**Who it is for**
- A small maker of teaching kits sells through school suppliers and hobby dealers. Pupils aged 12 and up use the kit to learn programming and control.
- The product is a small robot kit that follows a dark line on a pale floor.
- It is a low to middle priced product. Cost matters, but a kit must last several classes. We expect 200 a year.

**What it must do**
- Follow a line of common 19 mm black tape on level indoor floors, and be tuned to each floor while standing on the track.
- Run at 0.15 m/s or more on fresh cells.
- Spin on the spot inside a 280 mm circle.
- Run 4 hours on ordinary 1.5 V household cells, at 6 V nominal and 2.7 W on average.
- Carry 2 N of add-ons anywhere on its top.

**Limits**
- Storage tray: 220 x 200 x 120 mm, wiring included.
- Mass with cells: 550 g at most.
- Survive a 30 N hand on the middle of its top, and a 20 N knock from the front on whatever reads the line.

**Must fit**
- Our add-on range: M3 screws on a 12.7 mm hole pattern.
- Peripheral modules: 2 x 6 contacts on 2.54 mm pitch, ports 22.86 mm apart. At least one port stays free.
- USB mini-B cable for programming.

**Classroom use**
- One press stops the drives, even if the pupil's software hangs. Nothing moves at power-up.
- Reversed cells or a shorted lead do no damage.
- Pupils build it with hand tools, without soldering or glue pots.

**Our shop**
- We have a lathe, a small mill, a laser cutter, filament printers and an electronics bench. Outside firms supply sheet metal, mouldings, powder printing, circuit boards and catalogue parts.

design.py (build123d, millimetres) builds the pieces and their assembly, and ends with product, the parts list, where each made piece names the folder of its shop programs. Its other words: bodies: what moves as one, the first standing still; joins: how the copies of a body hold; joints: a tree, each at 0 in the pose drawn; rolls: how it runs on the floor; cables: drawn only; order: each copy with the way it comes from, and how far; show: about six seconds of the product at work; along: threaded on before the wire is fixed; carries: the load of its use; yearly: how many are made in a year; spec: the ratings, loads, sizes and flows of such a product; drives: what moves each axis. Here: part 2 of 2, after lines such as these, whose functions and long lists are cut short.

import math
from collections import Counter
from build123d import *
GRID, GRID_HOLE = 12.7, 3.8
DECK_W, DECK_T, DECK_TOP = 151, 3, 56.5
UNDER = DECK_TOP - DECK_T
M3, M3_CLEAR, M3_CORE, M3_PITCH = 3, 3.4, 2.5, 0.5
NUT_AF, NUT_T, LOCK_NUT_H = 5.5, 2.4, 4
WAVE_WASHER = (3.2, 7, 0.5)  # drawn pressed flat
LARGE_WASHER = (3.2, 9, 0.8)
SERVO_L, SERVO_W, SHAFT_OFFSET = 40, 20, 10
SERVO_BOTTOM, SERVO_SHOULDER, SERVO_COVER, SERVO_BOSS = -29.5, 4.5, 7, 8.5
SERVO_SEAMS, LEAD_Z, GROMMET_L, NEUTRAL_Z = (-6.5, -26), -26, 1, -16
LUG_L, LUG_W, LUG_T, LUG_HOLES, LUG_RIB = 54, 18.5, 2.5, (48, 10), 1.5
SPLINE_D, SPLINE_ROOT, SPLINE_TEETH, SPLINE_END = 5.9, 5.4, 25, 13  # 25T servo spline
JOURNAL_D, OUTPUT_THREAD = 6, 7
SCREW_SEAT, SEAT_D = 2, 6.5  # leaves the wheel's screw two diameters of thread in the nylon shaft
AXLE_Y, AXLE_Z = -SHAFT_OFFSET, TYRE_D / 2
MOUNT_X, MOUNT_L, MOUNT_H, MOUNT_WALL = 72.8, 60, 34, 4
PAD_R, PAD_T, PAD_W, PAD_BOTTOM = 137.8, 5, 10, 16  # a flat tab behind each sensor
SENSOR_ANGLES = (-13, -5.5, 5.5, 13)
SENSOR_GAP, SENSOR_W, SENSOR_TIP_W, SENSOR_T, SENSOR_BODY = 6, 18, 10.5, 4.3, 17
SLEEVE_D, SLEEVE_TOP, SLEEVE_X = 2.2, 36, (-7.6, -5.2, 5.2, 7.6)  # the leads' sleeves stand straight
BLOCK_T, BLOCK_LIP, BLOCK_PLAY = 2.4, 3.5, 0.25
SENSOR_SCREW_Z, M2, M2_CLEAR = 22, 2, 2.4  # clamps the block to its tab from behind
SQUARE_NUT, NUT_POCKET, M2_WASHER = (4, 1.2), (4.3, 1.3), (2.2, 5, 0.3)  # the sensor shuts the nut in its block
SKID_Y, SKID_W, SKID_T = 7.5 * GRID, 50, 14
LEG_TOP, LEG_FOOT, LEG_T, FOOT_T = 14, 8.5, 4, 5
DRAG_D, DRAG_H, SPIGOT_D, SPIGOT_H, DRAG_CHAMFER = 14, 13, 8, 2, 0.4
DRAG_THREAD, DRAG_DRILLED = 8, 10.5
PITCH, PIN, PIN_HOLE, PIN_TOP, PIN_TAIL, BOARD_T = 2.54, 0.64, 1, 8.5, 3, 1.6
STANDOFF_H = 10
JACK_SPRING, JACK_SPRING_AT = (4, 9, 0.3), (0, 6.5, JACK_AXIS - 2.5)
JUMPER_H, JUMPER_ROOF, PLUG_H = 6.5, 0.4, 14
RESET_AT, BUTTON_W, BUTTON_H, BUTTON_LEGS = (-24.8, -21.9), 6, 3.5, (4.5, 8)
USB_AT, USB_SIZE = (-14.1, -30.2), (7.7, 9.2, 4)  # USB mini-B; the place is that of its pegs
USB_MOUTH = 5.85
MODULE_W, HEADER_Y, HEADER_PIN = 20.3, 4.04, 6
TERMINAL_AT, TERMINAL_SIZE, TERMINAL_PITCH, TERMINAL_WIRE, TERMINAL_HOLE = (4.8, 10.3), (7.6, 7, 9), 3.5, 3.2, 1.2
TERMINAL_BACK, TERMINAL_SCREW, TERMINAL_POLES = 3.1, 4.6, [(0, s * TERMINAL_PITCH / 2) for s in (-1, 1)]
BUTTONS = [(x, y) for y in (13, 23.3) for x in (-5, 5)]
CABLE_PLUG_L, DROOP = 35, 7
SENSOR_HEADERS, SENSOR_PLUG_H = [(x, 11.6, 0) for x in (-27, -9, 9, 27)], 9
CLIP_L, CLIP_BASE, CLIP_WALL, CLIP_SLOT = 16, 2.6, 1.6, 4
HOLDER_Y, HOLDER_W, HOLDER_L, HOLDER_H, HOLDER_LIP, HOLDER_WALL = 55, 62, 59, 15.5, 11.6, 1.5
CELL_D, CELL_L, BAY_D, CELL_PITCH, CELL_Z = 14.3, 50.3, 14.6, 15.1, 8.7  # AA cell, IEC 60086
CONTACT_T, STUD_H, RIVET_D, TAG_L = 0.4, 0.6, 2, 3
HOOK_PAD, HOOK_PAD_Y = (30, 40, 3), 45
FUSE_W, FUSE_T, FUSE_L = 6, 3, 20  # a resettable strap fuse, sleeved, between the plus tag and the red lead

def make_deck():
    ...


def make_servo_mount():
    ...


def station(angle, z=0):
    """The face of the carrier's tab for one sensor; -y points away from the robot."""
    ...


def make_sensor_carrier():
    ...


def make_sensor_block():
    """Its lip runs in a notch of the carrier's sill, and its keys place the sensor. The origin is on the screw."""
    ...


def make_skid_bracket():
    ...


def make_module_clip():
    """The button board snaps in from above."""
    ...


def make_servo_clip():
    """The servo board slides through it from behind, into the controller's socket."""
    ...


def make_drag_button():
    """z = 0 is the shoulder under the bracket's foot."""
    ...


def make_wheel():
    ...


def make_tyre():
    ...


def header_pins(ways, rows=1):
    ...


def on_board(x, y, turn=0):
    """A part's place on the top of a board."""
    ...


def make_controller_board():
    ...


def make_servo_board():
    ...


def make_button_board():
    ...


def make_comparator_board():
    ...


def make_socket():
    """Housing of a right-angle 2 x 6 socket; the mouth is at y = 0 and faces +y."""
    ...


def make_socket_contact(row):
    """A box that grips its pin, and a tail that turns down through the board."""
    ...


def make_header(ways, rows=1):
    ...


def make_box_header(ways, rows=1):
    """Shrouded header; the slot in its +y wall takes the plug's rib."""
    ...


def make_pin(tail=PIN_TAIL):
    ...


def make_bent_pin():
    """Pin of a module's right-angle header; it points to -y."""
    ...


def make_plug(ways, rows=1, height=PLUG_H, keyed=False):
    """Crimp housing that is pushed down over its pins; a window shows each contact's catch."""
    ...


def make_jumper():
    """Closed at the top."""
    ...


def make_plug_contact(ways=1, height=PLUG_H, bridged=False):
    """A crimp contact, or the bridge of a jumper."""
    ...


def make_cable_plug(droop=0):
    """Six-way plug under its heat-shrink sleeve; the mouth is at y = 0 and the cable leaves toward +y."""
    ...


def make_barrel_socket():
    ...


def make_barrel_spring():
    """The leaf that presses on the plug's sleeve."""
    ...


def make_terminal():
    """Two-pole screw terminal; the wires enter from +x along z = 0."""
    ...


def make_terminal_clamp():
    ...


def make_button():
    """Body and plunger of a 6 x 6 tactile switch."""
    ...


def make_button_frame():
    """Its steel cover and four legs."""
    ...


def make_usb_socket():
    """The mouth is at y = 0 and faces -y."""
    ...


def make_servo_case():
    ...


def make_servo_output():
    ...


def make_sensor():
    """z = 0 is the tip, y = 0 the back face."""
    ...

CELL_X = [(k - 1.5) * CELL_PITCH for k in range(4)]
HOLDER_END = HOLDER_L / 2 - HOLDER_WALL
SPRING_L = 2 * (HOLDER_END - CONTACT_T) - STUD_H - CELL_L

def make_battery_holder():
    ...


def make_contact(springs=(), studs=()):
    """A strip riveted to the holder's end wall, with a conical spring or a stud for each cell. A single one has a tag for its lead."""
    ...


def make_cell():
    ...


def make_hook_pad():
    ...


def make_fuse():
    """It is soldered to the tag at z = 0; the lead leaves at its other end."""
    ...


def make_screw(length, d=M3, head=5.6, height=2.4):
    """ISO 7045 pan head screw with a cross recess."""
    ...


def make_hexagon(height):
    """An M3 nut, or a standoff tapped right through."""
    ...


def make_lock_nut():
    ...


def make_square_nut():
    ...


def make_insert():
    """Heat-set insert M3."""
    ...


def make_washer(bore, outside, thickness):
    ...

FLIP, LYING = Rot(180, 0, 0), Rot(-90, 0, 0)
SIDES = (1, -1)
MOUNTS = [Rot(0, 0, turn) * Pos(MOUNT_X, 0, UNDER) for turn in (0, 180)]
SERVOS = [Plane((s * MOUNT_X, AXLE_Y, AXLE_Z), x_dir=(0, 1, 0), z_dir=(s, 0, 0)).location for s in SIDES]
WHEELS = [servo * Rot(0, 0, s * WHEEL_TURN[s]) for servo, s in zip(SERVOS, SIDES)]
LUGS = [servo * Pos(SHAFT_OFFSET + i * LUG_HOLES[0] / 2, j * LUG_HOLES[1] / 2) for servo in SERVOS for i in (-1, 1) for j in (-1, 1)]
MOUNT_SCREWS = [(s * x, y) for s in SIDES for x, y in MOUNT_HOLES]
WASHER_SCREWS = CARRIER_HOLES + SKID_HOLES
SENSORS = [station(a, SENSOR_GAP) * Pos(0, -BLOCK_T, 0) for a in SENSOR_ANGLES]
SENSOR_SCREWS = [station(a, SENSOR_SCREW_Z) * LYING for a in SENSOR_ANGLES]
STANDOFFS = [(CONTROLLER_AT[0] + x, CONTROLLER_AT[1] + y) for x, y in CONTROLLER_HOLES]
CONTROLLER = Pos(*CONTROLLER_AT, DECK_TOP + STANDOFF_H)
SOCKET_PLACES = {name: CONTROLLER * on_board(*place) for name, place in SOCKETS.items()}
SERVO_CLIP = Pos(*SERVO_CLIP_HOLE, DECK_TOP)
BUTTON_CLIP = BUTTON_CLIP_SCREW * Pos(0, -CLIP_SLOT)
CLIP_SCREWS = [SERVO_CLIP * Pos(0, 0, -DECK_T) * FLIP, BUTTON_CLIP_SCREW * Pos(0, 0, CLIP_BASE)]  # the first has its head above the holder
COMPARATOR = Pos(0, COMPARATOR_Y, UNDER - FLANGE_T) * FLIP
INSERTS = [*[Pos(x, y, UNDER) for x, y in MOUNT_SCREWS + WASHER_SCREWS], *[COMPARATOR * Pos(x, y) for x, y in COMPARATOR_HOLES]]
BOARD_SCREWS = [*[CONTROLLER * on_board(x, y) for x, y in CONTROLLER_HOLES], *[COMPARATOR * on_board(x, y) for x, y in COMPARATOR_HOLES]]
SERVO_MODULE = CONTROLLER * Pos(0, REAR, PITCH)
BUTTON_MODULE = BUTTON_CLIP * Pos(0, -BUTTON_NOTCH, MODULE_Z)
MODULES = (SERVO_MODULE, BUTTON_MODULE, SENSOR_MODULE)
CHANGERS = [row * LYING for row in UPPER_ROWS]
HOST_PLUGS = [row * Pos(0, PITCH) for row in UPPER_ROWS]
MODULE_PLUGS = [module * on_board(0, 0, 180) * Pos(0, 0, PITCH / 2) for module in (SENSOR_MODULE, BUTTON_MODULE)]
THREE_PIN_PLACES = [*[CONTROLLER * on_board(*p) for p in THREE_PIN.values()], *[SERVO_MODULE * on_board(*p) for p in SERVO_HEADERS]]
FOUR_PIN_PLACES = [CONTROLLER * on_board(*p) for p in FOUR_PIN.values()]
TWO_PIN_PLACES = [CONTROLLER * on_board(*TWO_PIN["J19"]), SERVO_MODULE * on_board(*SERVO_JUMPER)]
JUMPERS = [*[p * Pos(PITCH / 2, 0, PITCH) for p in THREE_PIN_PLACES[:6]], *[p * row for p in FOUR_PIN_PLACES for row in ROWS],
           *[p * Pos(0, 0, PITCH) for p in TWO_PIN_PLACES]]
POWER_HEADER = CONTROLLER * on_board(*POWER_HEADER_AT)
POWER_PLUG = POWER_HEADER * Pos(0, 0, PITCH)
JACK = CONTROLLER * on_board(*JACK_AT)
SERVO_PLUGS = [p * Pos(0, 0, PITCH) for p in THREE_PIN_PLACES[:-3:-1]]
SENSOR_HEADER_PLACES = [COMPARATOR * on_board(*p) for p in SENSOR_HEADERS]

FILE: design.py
SENSOR_PLUGS = [p * Pos(0, 0, PITCH) for p in SENSOR_HEADER_PLACES]
TERMINAL = SERVO_MODULE * on_board(*TERMINAL_AT) * Pos(0, 0, TERMINAL_WIRE)
BUTTON_PLACES = [CONTROLLER * on_board(*RESET_AT), *[BUTTON_MODULE * on_board(*p) for p in BUTTONS]]
HOLDER = Pos(0, HOLDER_Y, UNDER - HOOK_PAD[2]) * Rot(0, 0, -90) * FLIP


def on_ways(places, *pattern):
    """The place of each pin or contact in connectors that stand at these places."""
    return [place * Pos(x, y) for place in places for x, y in header_pins(*pattern)]


STRAIGHT_PINS = on_ways(TWO_PIN_PLACES, 2) + on_ways(THREE_PIN_PLACES, 3) + on_ways(FOUR_PIN_PLACES, 2, 2)


def on_end_wall(x, end):
    """A place on the inside of the holder's end wall (end: 1 or -1), with z toward the cells."""
    return HOLDER * Plane((x, end * HOLDER_END, CELL_Z), x_dir=(-1, 0, 0), z_dir=(0, -end, 0)).location


CELLS = [on_end_wall(x, (-1, 1)[k % 2]) * Pos(0, 0, CONTACT_T + SPRING_L) for k, x in enumerate(CELL_X)]
LINKS = [on_end_wall(-CELL_PITCH, 1), on_end_wall(0, -1), on_end_wall(CELL_PITCH, 1)]
MINUS_TAG, PLUS_TAG = on_end_wall(CELL_X[0], -1), on_end_wall(CELL_X[3], -1)
FUSE = PLUS_TAG * Pos(0, 0, -HOLDER_WALL - CONTACT_T) * FLIP

if __name__ == "__main__":
    mount, wheel, tyre, block = make_servo_mount(), make_wheel(), make_tyre(), make_sensor_block()
    servo, output, sensor, cell = make_servo_case(), make_servo_output(), make_sensor(), make_cell()
    socket, lower_contact, upper_contact, cable_plug = make_socket(), make_socket_contact(0), make_socket_contact(1), make_cable_plug()
    header_2, header_3, header_4, header_6, header_2x2 = make_header(2), make_header(3), make_box_header(4), make_header(6), make_header(2, 2)
    pin, long_pin, angle_pin, clamp = make_pin(), make_pin(HEADER_PIN), make_bent_pin(), make_terminal_clamp()
    plug_3, plug_4, jumper = make_plug(3), make_plug(4, 1, SENSOR_PLUG_H, keyed=True), make_jumper()
    crimp, short_crimp, bridge = make_plug_contact(), make_plug_contact(1, SENSOR_PLUG_H), make_plug_contact(2, JUMPER_H, bridged=True)
    button, button_frame = make_button(), make_button_frame()
    screw_6, screw_8, screw_10, sensor_screw = make_screw(6), make_screw(8), make_screw(10), make_screw(8, M2, 4, 1.6)
    nut, lock_nut, standoff, square_nut = make_hexagon(NUT_T), make_lock_nut(), make_hexagon(STANDOFF_H), make_square_nut()
    washer, large_washer, small_washer, insert = make_washer(*WAVE_WASHER), make_washer(*LARGE_WASHER), make_washer(*M2_WASHER), make_insert()
    link = make_contact(springs=[-CELL_PITCH / 2], studs=[CELL_PITCH / 2])
    assembly = Compound(children=[
        Pos(0, 0, UNDER) * make_deck(),  # Deck-1
        *[p * mount for p in MOUNTS],  # Servo mount
        *[Pos(x, y, DECK_TOP) * screw_8 for x, y in MOUNT_SCREWS],  # Mount screw
        *[p * insert for p in INSERTS],  # Flange insert
        *[p * servo for p in SERVOS],  # Servo
        *[p * output for p in WHEELS],  # Servo output
        *[p * Pos(0, 0, -LUG_T - WAVE_WASHER[2]) * FLIP * screw_10 for p in LUGS],  # Servo screw
        *[p * Pos(0, 0, -LUG_T) * FLIP * washer for p in LUGS],  # Servo washer
        *[p * Pos(0, 0, MOUNT_WALL) * nut for p in LUGS],  # Servo nut
        *[p * Pos(0, 0, SPLINE_END) * wheel for p in WHEELS],  # Wheel
        *[p * Pos(0, 0, SPLINE_END) * tyre for p in WHEELS],  # Tyre
        *[p * Pos(0, 0, SPLINE_END + SCREW_SEAT) * screw_8 for p in WHEELS],  # Wheel screw
        Pos(0, 0, UNDER) * make_sensor_carrier(),  # Sensor carrier-1
        *[Pos(x, y, DECK_TOP) * large_washer for x, y in WASHER_SCREWS],  # Large washer
        *[Pos(x, y, DECK_TOP + LARGE_WASHER[2]) * screw_8 for x, y in WASHER_SCREWS],  # Bracket screw
        *[station(a, SENSOR_SCREW_Z) * block for a in SENSOR_ANGLES],  # Sensor block
        *[p * sensor for p in SENSORS],  # Sensor
        *[p * Pos(0, 0, PAD_T) * small_washer for p in SENSOR_SCREWS],  # Sensor washer
        *[p * Pos(0, 0, PAD_T + M2_WASHER[2]) * sensor_screw for p in SENSOR_SCREWS],  # Sensor screw
        *[p * Pos(0, 0, NUT_POCKET[1] - BLOCK_T) * FLIP * square_nut for p in SENSOR_SCREWS],  # Sensor nut
        Pos(0, SKID_Y, UNDER) * make_skid_bracket(),  # Skid bracket-1
        Pos(0, SKID_Y, DRAG_H) * make_drag_button(),  # Drag button-1
        Pos(0, SKID_Y, DRAG_H + FOOT_T) * screw_10,  # Drag screw-1
        *[Pos(x, y, DECK_TOP) * standoff for x, y in STANDOFFS],  # Standoff
        *[Pos(x, y, UNDER) * FLIP * screw_8 for x, y in STANDOFFS],  # Standoff screw
        *[p * screw_6 for p in BOARD_SCREWS],  # Board screw
        CONTROLLER * make_controller_board(),  # Controller board-1
        *[p * socket for p in SOCKET_PLACES.values()],  # Module socket
        *[p * lower_contact for p in on_ways(SOCKET_PLACES.values(), 6)],  # Lower contact
        *[p * upper_contact for p in on_ways(SOCKET_PLACES.values(), 6)],  # Upper contact
        JACK * make_barrel_socket(),  # Barrel socket-1
        JACK * Pos(JACK_SPRING_AT) * make_barrel_spring(),  # Barrel spring-1
        CONTROLLER * on_board(USB_AT[0], USB_AT[1] - USB_MOUTH) * make_usb_socket(),  # USB socket-1
        *[p * button for p in BUTTON_PLACES],  # Push button
        *[p * button_frame for p in BUTTON_PLACES],  # Button frame
        *[p * header_2 for p in TWO_PIN_PLACES],  # Two-pin header
        *[p * header_3 for p in THREE_PIN_PLACES],  # Three-pin header
        *[p * header_2x2 for p in FOUR_PIN_PLACES],  # Double header
        POWER_HEADER * make_box_header(2, 2),  # Power header-1
        *[p * jumper for p in JUMPERS],  # Jumper
        *[p * bridge for p in JUMPERS],  # Jumper contact
        SERVO_CLIP * make_servo_clip(),  # Servo clip-1
        BUTTON_CLIP * make_module_clip(),  # Module clip-1
        *[p * screw_10 for p in CLIP_SCREWS],  # Clip screw
        *[p * Pos(0, 0, -CLIP_BASE - DECK_T) * FLIP * lock_nut for p in CLIP_SCREWS],  # Clip nut
        SERVO_MODULE * make_servo_board(),  # Servo board-1
        BUTTON_MODULE * make_button_board(),  # Button board-1
        COMPARATOR * make_comparator_board(),  # Comparator board-1
        *[p * on_board(0, 0) * Pos(0, 0, PITCH / 2) * LYING * header_6 for p in MODULES],  # Module header
        *[p * on_board(0, 0) * angle_pin for p in on_ways(MODULES, 6)],  # Bent pin
        TERMINAL * make_terminal(),  # Screw terminal-1
        *[TERMINAL * Pos(x, y) * clamp for x, y in TERMINAL_POLES],  # Terminal clamp
        *[p * header_4 for p in SENSOR_HEADER_PLACES],  # Sensor header
        *[p * pin for p in STRAIGHT_PINS],  # Header pin
        *[p * pin for p in on_ways([POWER_HEADER], 2, 2)],  # Power pin
        *[p * pin for p in on_ways(SENSOR_HEADER_PLACES, 4)],  # Sensor pin
        *[p * header_6 for p in CHANGERS],  # Gender changer
        *[p * long_pin for p in on_ways(CHANGERS, 6)],  # Long pin
        *[p * cable_plug for p in (HOST_PLUGS[0], *MODULE_PLUGS)],  # Cable plug
        HOST_PLUGS[1] * make_cable_plug(DROOP),  # Bent cable plug-1
        POWER_PLUG * make_plug(2, 2, keyed=True),  # Power plug-1
        *[p * plug_3 for p in SERVO_PLUGS],  # Servo plug
        *[p * plug_4 for p in SENSOR_PLUGS],  # Sensor plug
        *[p * crimp for p in on_ways([POWER_PLUG], 2, 2)],  # Power contact
        *[p * crimp for p in on_ways(SERVO_PLUGS, 3)],  # Crimp contact
        *[p * short_crimp for p in on_ways(SENSOR_PLUGS, 4)],  # Sensor contact
        Pos(0, HOOK_PAD_Y, UNDER - HOOK_PAD[2]) * make_hook_pad(),  # Hook-and-loop pad-1
        HOLDER * make_battery_holder(),  # Battery holder-1
        *[p * link for p in LINKS],  # Cell link
        MINUS_TAG * make_contact(springs=[0]),  # Minus contact-1
        PLUS_TAG * make_contact(studs=[0]),  # Plus contact-1
        FUSE * make_fuse(),  # Fuse-1
        *[p * cell for p in CELLS],  # Cell
    ])


# ---------------------------------------------------------------- wiring
def point(place, x=0, y=0, z=0):
    return (place * Pos(x, y, z)).position


def way(place, x=0, y=0, z=0):
    return point(place, x, y, z) - place.position


def cable(d, finish, points, start, end):
    """A cable on the chassis that leaves along start, arrives along end and runs smoothly through the points between."""
    points = [Vector(p) for p in points]
    between = [(b - a).normalized() + (c - b).normalized() for a, b, c in zip(points, points[1:], points[2:])]
    ways = [Vector(v).normalized() for v in (start, *between, end)]
    return {"d": d, "finish": finish, "through": [["chassis", [round(v, 2) for v in p], [round(v, 3) for v in w]] for p, w in zip(points, ways)]}


UP, DOWN, AHEAD, BACK = (0, 0, 1), (0, 0, -1), (0, -1, 0), (0, 1, 0)
SERVO_WIRE, POWER_WIRE, SENSOR_WIRE, GREY_CABLE = 1.3, 1.6, 1.1, 3.6
WIRE_LOOP, LOOP_STEPS = 5, [math.radians(a) for a in (0, 45, 90, 135)]
SERVO_ROUTES = (  # middle wire, and the way from the white wire to the black one
    [((45, -36, 38), (0, 0, 1)), ((40.5, -50, 46), (1, 0, 0.3)), ((29, -61.5, 48.6), (1, -0.8, 0)), ((20, -69, 50), (0.4, -0.3, 1)),
     ((13, -71, 55), (0.5, 0.3, 0.8)), ((7, -66, 59.5), (0.8, 0.5, 0.3)), ((2, -55, 60), (1, 0.4, 0)), ((-3.5, -38, 59), (1, 0.2, 0)),
     ((-3, -18, 58), (1, -0.1, 0)), ((1, 0, 58), (1, -0.2, 0)), ((14, 40, 58), (1, -0.3, 0)), ((22, 66, 58), (1, -0.2, 0)),
     ((26, 78, 63), (1, 0, 0)), ((28, 81, 74), (0.6, 0.8, 0)), ((24, 81.5, 85), (0, 1, 0)), ((16.5, 82, 90), (0, 1, 0))],
    [((-46, -36, 35), (0, 0, 1)), ((-43.5, -52, 41), (1, 0, 0.6)), ((-42, -64, 44.5), (1, 0, 0)), ((-38, -74, 49), (0.6, -0.2, -0.6)),
     ((-33, -76, 56), (0.7, 0, -0.7)), ((-28, -70, 60.5), (0.9, -0.3, -0.3)), ((-23.5, -60, 61), (1, -0.4, 0)), ((-16.5, -33, 59), (1, -0.2, 0)),
     ((-13.4, -10, 58), (1, 0, 0)), ((-13, 25, 58), (1, 0, 0)), ((-13, 57, 58), (1, 0, 0)), ((-15, 70, 58.5), (1, 0.2, 0)),
     ((-19, 79, 64), (1, 0.6, 0)), ((-19.5, 81, 75), (0.4, 0.9, 0)), ((-12, 80.5, 86), (0, 1, 0)), ((-1, 81, 90.5), (0, 1, 0))])


def servo_lead(k):
    """From the grommet through the carrier's window, over the nose, under the controller and down on its plug."""
    grommet = point(SERVOS[k], SHAFT_OFFSET - SERVO_L / 2 - GROMMET_L, 0, LEAD_Z)
    route = [(grommet, UP), *SERVO_ROUTES[k]]
    return [cable(SERVO_WIRE, finish, [*[Vector(p) + Vector(across).normalized() * n * SERVO_WIRE for p, across in route],
                                       point(SERVO_PLUGS[k], n * PITCH, 0, PLUG_H)], AHEAD, (-SIDES[k], 0, -1.2))
            for n, finish in ((-1, "white plastic"), (0, "red plastic"), (1, "black plastic"))]


def sensor_wire(k, n):
    """From its sleeve over the sill and up into the comparator's plug; the loop stays above the carrier's lower edge."""
    sensor, x = SENSORS[k], SLEEVE_X[n]
    plug = point(SENSOR_PLUGS[k], (n - 1.5) * PITCH, 0, SENSOR_PLUG_H)
    arch = [point(sensor, x, -SENSOR_T / 2 + WIRE_LOOP * (1 - math.cos(a)), SLEEVE_TOP + WIRE_LOOP * math.sin(a)) for a in LOOP_STEPS[:-1]]
    loop = [plug + Vector(0, WIRE_LOOP * (math.cos(a) - 1), -WIRE_LOOP * math.sin(a)) for a in LOOP_STEPS[::-1]]
    return cable(SENSOR_WIRE, ("white plastic", "blue plastic", "green plastic", "orange plastic")[n],
                 [*arch, point(sensor, x, 9, SLEEVE_TOP + 3), *loop], UP, UP)


def power_pin(row, pole):
    return point(POWER_PLUG, pole * PITCH / 2, (row - 0.5) * PITCH, PLUG_H)


def terminal_pole(pole):
    return point(TERMINAL, 0, pole * TERMINAL_PITCH / 2)


def plug_end(place, droop=0):
    return point(place, 0, CABLE_PLUG_L, -droop)


# Rails
#   6 V, four AA alkaline cells: 0.45 A running, 2.2 A while both servos start. A resettable fuse on the holder's plus tag holds 1.2 A
#     and trips from 2.7 A; half-used cells drive 3.5 A into a short. The first red and black pair (22 AWG) brings the supply to the
#     keyed plug on the controller's header J6, which is the main switch. There a transistor in series blocks reversed cells.
#   6 V, switched, 2.2 A: a second transistor passes the supply to the other pair of that plug, and so to the servo board's terminal.
#   4.3 V at least, 0.19 A: a step-up stage holds the regulator's input up while starting or reversing servos pull the cells down to 2 V.
#   3.3 V, the controller's regulator: 0.19 A, for processor, serial bridge, buttons, comparator and the four emitters.
#   5 V, 0.5 A, from USB when jumper J16 is moved, or from the barrel socket: for the regulator only, not for the servos.
#   The transistors, the step-up stage and the USB socket's TVS array lie under the controller
# Drives: each servo has its own bridge and no brake or encoder. Its three-wire lead (24 AWG, 1 A at stall) carries 6 V,
#   ground and pulses from the servo board, which sits in socket J3.
# Sensors: four wires each to a keyed plug on the comparator board, whose four outputs reach socket J2 through a grey six-core cable.
# Stop: the first button of the button board sets a latch and the second clears it. The latch works the servos' transistor through the
#   other grey cable and pin 1 of socket J4, without the program. The drives are dead at power-up, after a stop and with that cable off.
CABLES = [
    *servo_lead(0), *servo_lead(1),
    *[sensor_wire(k, n) for k in range(4) for n in range(4)],
    cable(POWER_WIRE, "red plastic", [point(FUSE, z=FUSE_L), (64, 33, 45), (76, 32.5, 51.5), (75.5, 23, 64), (69.5, 19, 77.5),
                                      (61, 17, 84.5), (51, 13, 89.5), (37, 7, 93), (26.5, 4, 92.5), power_pin(0, -1)], (1, 0, 0), DOWN),
    cable(POWER_WIRE, "black plastic", [point(MINUS_TAG, z=-TAG_L), (43, 72, 42), (54, 52, 42.5), (67, 38, 44), (78, 32, 50), (77.5, 23, 64),
                                        (72, 20.5, 76.5), (63, 19, 82.5), (53, 15, 87), (40, 10, 90), (29.5, 6.5, 90), power_pin(0, 1)], (1, 0, 0), (-0.3, 0, -1)),
    cable(POWER_WIRE, "red plastic", [power_pin(1, -1), (22, 8.5, 98), (25, 14, 106), (34, 26, 108), (47, 46, 104), (58, 61, 98), (61, 69, 91),
                                      (51, 75, 84), (36, 76, 78), (23, 73.3, 74), terminal_pole(1)], UP, (-1, 0, 0)),
    cable(POWER_WIRE, "black plastic", [power_pin(1, 1), (25.5, 10, 96), (28.5, 16, 103), (36, 28, 105), (51, 44, 102), (62, 56, 97), (64, 65, 89),
                                        (52, 69, 83), (38, 71, 77), (24, 69.6, 74), terminal_pole(-1)], UP, (-1, 0, 0)),
    cable(GREY_CABLE, "#a8a590 plastic", [plug_end(HOST_PLUGS[0]), (-75, 41.5, 69.5), (-84, 45.5, 57), (-77, 49.5, 43), (-60, 46, 40.5),
                                          (-42, 31.5, 43.5), (-29.5, 20, 45.5), plug_end(MODULE_PLUGS[0])], (-1, 0, 0), AHEAD),
    cable(GREY_CABLE, "#a8a590 plastic", [plug_end(HOST_PLUGS[1], DROOP), (80.5, 53, 61), (71.5, 65, 59), (55.5, 63, 58.7), (45.5, 50, 58.7), (48, 35, 59),
                                          (61, 27.5, 62), (74.5, 26, 67), plug_end(MODULE_PLUGS[1])], (1, 0.5, -0.3), (0.33, 1, 0.35)),
]


# ---------------------------------------------------------------- product
def copies(name, *numbers):
    """The names of copies 1 to n, or of copies first to last."""
    first, last = (1, *numbers)[-2:]
    return [f"{name}-{k}" for k in range(first, last + 1)]


def made(folder, material, finish):
    return {"folder": folder, "material": material, "finish": finish}


def bought(name, grams, finish="black plastic", material="PBT-GF30", **more):
    return {"bought": name, "grams": grams, "finish": finish, "material": material, **more}


def tapped(d, pitch, z0, z1):
    return [{"male": False, "d": d, "pitch": pitch, "from": [0, 0, z0], "to": [0, 0, z1]}]


def put(names, place=Location(), along=UP, travel=20):
    """One step of the assembly: the copies come from along, in the frame of place."""
    return {"put": [names] if isinstance(names, str) else names, "from": [round(v, 4) for v in way(place, *along)], "travel": travel}


SERVO_NAME = "continuous-rotation servo, standard size, 4.8 to 6 V, 0.3 N m, 50 rpm, 25T spline"
HOLDER_NAME = "battery holder 4 x AA with spring contacts, recessed plus contacts and leads"
PLUG_NAME = "six-way plug, 2.54 mm, crimped and sleeved on its cable"
HEADER_NAME = "break-away pin header, 2.54 mm, 3 A"
WHEEL_NAME, JACK_NAME = "servo wheel 67 x 8 with tyre, for the 25T spline", "barrel socket 5.5 x 2.1, 2.5 A"
CONNECTORS = {  # housing: copies, its metal parts, what it is sold as, the housing's grams and finish, the metal's finish
    "Module socket": (5, {"Lower contact": 6, "Upper contact": 6}, "socket 2 x 6, right angle, 2.54 mm, 3 A", 0.8, "black plastic", "tin"),
    "Push button": (5, {"Button frame": 1}, "tactile switch 6 x 6 x 4.3, 50 mA", 0.15, "black plastic", "nickel"),
    "Two-pin header": (2, {"Header pin": 2}, HEADER_NAME, 0.06, "black plastic", "brass"),
    "Three-pin header": (10, {"Header pin": 3}, HEADER_NAME, 0.1, "black plastic", "brass"),
    "Double header": (2, {"Header pin": 4}, HEADER_NAME, 0.12, "black plastic", "brass"),
    "Power header": (1, {"Power pin": 4}, "polarised box header 2 x 2, 2.54 mm, 3 A", 0.3, "black plastic", "brass"),
    "Sensor header": (4, {"Sensor pin": 4}, "polarised box header 1 x 4, 2.54 mm, 3 A", 0.35, "black plastic", "brass"),
    "Module header": (3, {"Bent pin": 6}, "pin header 1 x 6, right angle, 2.54 mm, 3 A", 0.2, "black plastic", "brass"),
    "Gender changer": (2, {"Long pin": 6}, "pin header 1 x 6, long at both ends, 2.54 mm, 3 A", 0.2, "black plastic", "brass"),
    "Jumper": (12, {"Jumper contact": 1}, "jumper 2.54 mm, 3 A", 0.08, "#2c44b4 plastic", "brass"),
    "Screw terminal": (1, {"Terminal clamp": 2}, "screw terminal, 2 poles, 3.5 mm, 10 A", 0.8, "#1c56b0 plastic", "nickel"),
    "Power plug": (1, {"Power contact": 4}, "polarised crimp plug 2 x 2, 2.54 mm, 3 A", 0.3, "black plastic", "tin"),
    "Servo plug": (2, {"Crimp contact": 3}, "crimp plug, 2.54 mm, 3 A", 0.25, "black plastic", "tin"),
    "Sensor plug": (4, {"Sensor contact": 4}, "polarised crimp plug 1 x 4, 2.54 mm, 3 A", 0.2, "black plastic", "tin")}


def metal_by_housing():
    """The copies of the metal parts in each copy of a housing."""
    held, used = {}, Counter()
    for housing, (count, metals, *_) in CONNECTORS.items():
        for copy in copies(housing, count):
            held[copy] = [name for metal, n in metals.items() for name in copies(metal, used[metal] + 1, used[metal] + n)]
            used.update(metals)
    return held


METAL = metal_by_housing()


def put_each(housings, place=Location(), along=UP):
    return [put([housing, *METAL[housing]], place, along) for housing in housings]


SOLDERED = {
    "Controller board-1": ["Push button-1", "Two-pin header-1", *copies("Three-pin header", 6), *copies("Double header", 2), "Power header-1",
                           *copies("Module socket", 5)],
    "Servo board-1": ["Module header-1", "Two-pin header-2", *copies("Three-pin header", 7, 10), "Screw terminal-1"],
    "Button board-1": ["Module header-2", *copies("Push button", 2, 5)],
    "Comparator board-1": ["Module header-3", *copies("Sensor header", 4)]}
JUMPER_SEATS = [*[METAL[header][1:] for header in copies("Three-pin header", 6)],
                *[METAL[header][k:k + 2] for header in copies("Double header", 2) for k in (0, 2)],
                *[METAL[header] for header in copies("Two-pin header", 2)]]
PLUGGED = [  # contacts, and the pins that they grip
    *[(2 * METAL[f"Jumper-{k}"], seat) for k, seat in enumerate(JUMPER_SEATS, 1)],
    *[(METAL[f"Module socket-{k}"][6:], METAL[header]) for k, header in ((2, "Gender changer-1"), (3, "Module header-1"), (4, "Gender changer-2"))],
    *[(6 * [plug], METAL[header]) for plug, header in (("Cable plug-1", "Gender changer-1"), ("Bent cable plug-1", "Gender changer-2"),
                                                       ("Cable plug-2", "Module header-3"), ("Cable plug-3", "Module header-2"))],
    (METAL["Power plug-1"], METAL["Power header-1"]),
    (METAL["Servo plug-1"], METAL["Three-pin header-10"]), (METAL["Servo plug-2"], METAL["Three-pin header-9"]),
    *[(METAL[f"Sensor plug-{k}"], METAL[f"Sensor header-{k}"]) for k in range(1, 5)]]
INSERTED = {"Servo mount-1": copies("Flange insert", 4), "Servo mount-2": copies("Flange insert", 5, 8),
            "Sensor carrier-1": copies("Flange insert", 9, 10) + copies("Flange insert", 13, 14), "Skid bracket-1": copies("Flange insert", 11, 12)}
WHEEL_NAMES = ("left wheel", "right wheel")

product = {
    "name": "BeetleBot line-following robot kit",
    "yearly": 200,
    "pieces": {
        "Deck": made("deck", "PLA", "#f8701a plastic"),
        "Servo mount": made("servo_mount", "PLA", "#a02858 plastic"),
        "Sensor carrier": made("sensor_carrier", "PLA", "#0e7a3c plastic"),
        "Skid bracket": made("skid_bracket", "PLA", "#a02858 plastic"),
        "Sensor block": made("sensor_block", "PA12", "black plastic"),
        "Module clip": made("module_clip", "PA12", "black plastic"),
        "Servo clip": made("servo_clip", "PA12", "black plastic"),
        "Drag button": {**made("drag_button", "acetal (POM)", "white plastic"), "threads": tapped(M3, M3_PITCH, SPIGOT_H, SPIGOT_H - DRAG_THREAD)},
        "Controller board": made("controller_board", "FR4", "#8c1a24 plastic"),
        "Servo board": made("servo_board", "FR4", "#1c3c6c plastic"),
        "Button board": made("button_board", "FR4", "#1c3c6c plastic"),
        "Comparator board": made("comparator_board", "FR4", "#1c3c6c plastic"),
        "Servo": bought(SERVO_NAME, 40, material="ABS"),
        "Servo output": bought(SERVO_NAME, 2, "white plastic", "PA6", threads=tapped(M3, M3_PITCH, SPLINE_END, SPLINE_END - OUTPUT_THREAD)),
        "Wheel": bought(WHEEL_NAME, 9, material="ABS"),
        "Tyre": bought(WHEEL_NAME, 3.5, "#2e302c rubber", "TPE"),
        "Sensor": bought("reflective infrared sensor in a slotted wedge housing, 20 mA, with four sleeved leads", 2, material="PC"),
        **{housing: bought(name, grams, finish) for housing, (_, _, name, grams, finish, _) in CONNECTORS.items()},
        **{metal: {"bought": name, "finish": finish, "material": "phosphor bronze"} for _, metals, name, _, _, finish in CONNECTORS.values() for metal in metals},
        "Barrel socket": bought(JACK_NAME, 1.3),
        "Barrel spring": bought(JACK_NAME, 0.1, "nickel", "phosphor bronze"),
        "USB socket": bought("USB mini-B socket, surface mount", 0.8, "nickel", "brass C260"),
        "Cable plug": bought(PLUG_NAME, 2),
        "Bent cable plug": bought(PLUG_NAME, 2),
        "Hook-and-loop pad": bought("self-adhesive hook-and-loop tape 30 x 40, both halves", 1.5, "black fabric", "fabric"),
        "Battery holder": bought(HOLDER_NAME, 13, material="ABS"),
        "Cell link": bought(HOLDER_NAME, 0.8, "nickel", "spring steel"),
        "Minus contact": bought(HOLDER_NAME, 0.5, "nickel", "spring steel"),
        "Plus contact": bought(HOLDER_NAME, 0.3, "nickel", "spring steel"),
        "Fuse": bought("resettable strap fuse, 15 V, holds 1.2 A, trips at 2.7 A, sleeved", 0.6, material="nickel silver"),
        "Cell": {"bought": "CELL AA", "grams": 23},
        "Standoff": bought("hexagon standoff M3 x 10, tapped through", 1.7, "brass", "brass C360", threads=tapped(M3, M3_PITCH, 0, STANDOFF_H)),

        **{name: {"bought": "ISO7045 M3x10"} for name in ("Servo screw", "Clip screw", "Drag screw")},
        **{name: {"bought": "ISO7045 M3x8"} for name in ("Mount screw", "Bracket screw", "Wheel screw", "Standoff screw")},
        "Flange insert": {"bought": "INSERT M3x4"},
        "Clip nut": {"bought": "ISO10511 M3"},
        "Servo nut": {"bought": "ISO4032 M3"},
        "Board screw": {"bought": "ISO7045 M3x6"},
        "Sensor screw": {"bought": "ISO7045 M2x8", "finish": "blackened steel"},
        "Sensor washer": {"bought": "ISO7089 M2"},
        "Sensor nut": bought("square nut DIN 562 M2", 0.12, "blackened steel", "mild steel S235", threads=tapped(M2, 0.4, 0, SQUARE_NUT[1])),
        "Servo washer": {"bought": "DIN137 M3"},
        "Large washer": bought("large washer ISO 7093 M3", 0.35, "zinc steel", "mild steel S235"),
    },
    "bodies": {"chassis": ["Deck-1"], **{name: [f"Servo output-{k}", f"Wheel-{k}", f"Tyre-{k}", f"Wheel screw-{k}"] for k, name in enumerate(WHEEL_NAMES, 1)}},
    "joins": [
        *[[insert, part, "press"] for part, inserts in INSERTED.items() for insert in inserts],  # pressed in hot
        *[[f"Sensor-{k}", f"Sensor block-{k}", "glue"] for k in range(1, 5)],
        *[[metal, board, "solder"] for board, housings in SOLDERED.items() for housing in housings for metal in METAL[housing]],
        ["Barrel socket-1", "Controller board-1", "solder"], ["USB socket-1", "Controller board-1", "solder"], ["Fuse-1", "Plus contact-1", "solder"],
        ["Button board-1", "Module clip-1", "snap"],
        *[[pin, housing, "press"] for housing, metals in METAL.items() for pin in metals if " pin-" in pin],
        # plugs and jumpers spring on their pins and are pulled off by hand
        *[[contact, pin, "press"] for contacts, pins in PLUGGED for contact, pin in zip(contacts, pins)],
        # each half of the pad is stuck on; the holder peels off between them
        ["Hook-and-loop pad-1", "Deck-1", "glue"], ["Hook-and-loop pad-1", "Battery holder-1", "glue"],
        *[[cell, "Battery holder-1", "snap"] for cell in copies("Cell", 4)],
    ],
    "joints": [{"name": name, "type": "hinge", "on": "chassis", "moves": name, "at": [s * (MOUNT_X + SERVO_COVER), AXLE_Y, AXLE_Z], "axis": [1, 0, 0]}
               for name, s in zip(WHEEL_NAMES, SIDES)],
    "drives": [{"joint": name, "by": [f"Servo-{k}", f"Servo output-{k}"], "rated": 0.1, "peak": 0.3, "speed": 300, "brake": False}
               for k, name in enumerate(WHEEL_NAMES, 1)],
    "rolls": {"along": list(AHEAD), "wheels": [[name, f"Tyre-{k}"] for k, name in enumerate(WHEEL_NAMES, 1)]},
    "carries": [{"on": ["Deck-1"], "newtons": 2}],  # light add-ons on the spare holes
    "cables": CABLES,
    "order": [
        put("Deck-1"),
        # the posts and clips of the boards
        put(copies("Standoff", 4)), put(copies("Standoff screw", 4), along=DOWN),
        put("Servo clip-1"), put("Clip screw-1", along=DOWN), put("Clip nut-1"),
        put("Module clip-1"), put("Clip screw-2"), put("Clip nut-2", along=DOWN),
        # the two drives
        *[step for k in (1, 2) for step in (
            {"group": f"drive {k}", "steps": [
                put(f"Servo mount-{k}"), put(INSERTED[f"Servo mount-{k}"]),
                put([f"Servo-{k}", f"Servo output-{k}"], SERVOS[k - 1], DOWN, 50),
                *[put(copies(name, 4 * k - 3, 4 * k), SERVOS[k - 1], DOWN, 40) for name in ("Servo washer", "Servo screw")],
                put(copies("Servo nut", 4 * k - 3, 4 * k), SERVOS[k - 1])]},
            put(f"@drive {k}", along=DOWN), put(copies("Mount screw", 4 * k - 3, 4 * k)))],
        # nose and skid
        {"group": "comparator module", "steps": [put("Comparator board-1"), *put_each(SOLDERED["Comparator board-1"], along=DOWN)]},
        *[{"group": f"sensor {k}", "steps": [put(f"Sensor block-{k}"), put(f"Sensor nut-{k}", place, AHEAD), put(f"Sensor-{k}", place, AHEAD)]}
          for k, place in enumerate(SENSORS, 1)],
        {"group": "nose", "steps": [
            put("Sensor carrier-1"), put(copies("Flange insert", 9, 10)), put(copies("Flange insert", 13, 14), along=DOWN),
            *[step for k, place in enumerate(SENSORS, 1) for step in (
                put(f"@sensor {k}", place, AHEAD), put(f"Sensor washer-{k}", place, BACK), put(f"Sensor screw-{k}", place, BACK))],
            put("@comparator module", along=DOWN, travel=40), put(copies("Board screw", 5, 6), along=DOWN),
            *put_each(copies("Sensor plug", 4), along=DOWN)]},
        put("@nose", along=DOWN),
        {"group": "skid", "steps": [put("Skid bracket-1"), put(INSERTED["Skid bracket-1"]), put("Drag button-1", along=DOWN), put("Drag screw-1", travel=50)]},
        put("@skid", along=DOWN), put(copies("Large washer", 4)), put(copies("Bracket screw", 4)),
        # boards
        {"group": "servo module", "steps": [put("Servo board-1"), *put_each([*SOLDERED["Servo board-1"], "Jumper-12"])]},
        {"group": "controller", "steps": [
            put("Controller board-1"), put("USB socket-1"), *put_each(SOLDERED["Controller board-1"]), put(["Barrel socket-1", "Barrel spring-1"]),
            *put_each(copies("Jumper", 11))]},
        put("@controller"), put(copies("Board screw", 4)), put("@servo module", along=BACK, travel=35),
        {"group": "button module", "steps": [put("Button board-1"), *put_each(SOLDERED["Button board-1"])]},
        put("@button module"),
        # plugs
        *put_each(["Gender changer-1"], CHANGERS[0]), *put_each(["Gender changer-2"], CHANGERS[1]), put("Bent cable plug-1", HOST_PLUGS[1], BACK),
        *[put(f"Cable plug-{k}", place, BACK) for k, place in enumerate((HOST_PLUGS[0], *MODULE_PLUGS), 1)],
        *put_each(copies("Servo plug", 2)),
        # supply
        put("Hook-and-loop pad-1", along=DOWN),
        {"group": "supply", "steps": [put(["Battery holder-1", *copies("Cell link", 3), "Minus contact-1", "Plus contact-1"]), put("Fuse-1", FUSE)]},
        put("@supply", along=DOWN), put(copies("Cell", 4), along=DOWN), *put_each(["Power plug-1"]),
        # wheels
        *[step for k, place in enumerate(SERVOS, 1) for step in (put([f"Wheel-{k}", f"Tyre-{k}"], place), put(f"Wheel screw-{k}", place))],
    ],
    "show": [{"light": True, "seconds": 0.5}, {"move": {"roll": 300}, "seconds": 2.5}, {"move": {"roll": 240}, "seconds": 0.8},
             {"move": {"roll": 520}, "seconds": 2.4}],
    "spec": {"grams": 480, "volts": 6, "watts": 2.7, "run_hours": 4,
             "loads": [  # a knock on a sensor's tip, and a hand on the deck
                 {"on": "Sensor-2", "newtons": 20, "way": list(BACK), "at": [round(v, 1) for v in point(SENSORS[1], 0, -SENSOR_T, 2)]},
                 {"on": "Deck-1", "newtons": 30, "way": list(DOWN), "at": [0, 1.5 * GRID, DECK_TOP]}]},
}
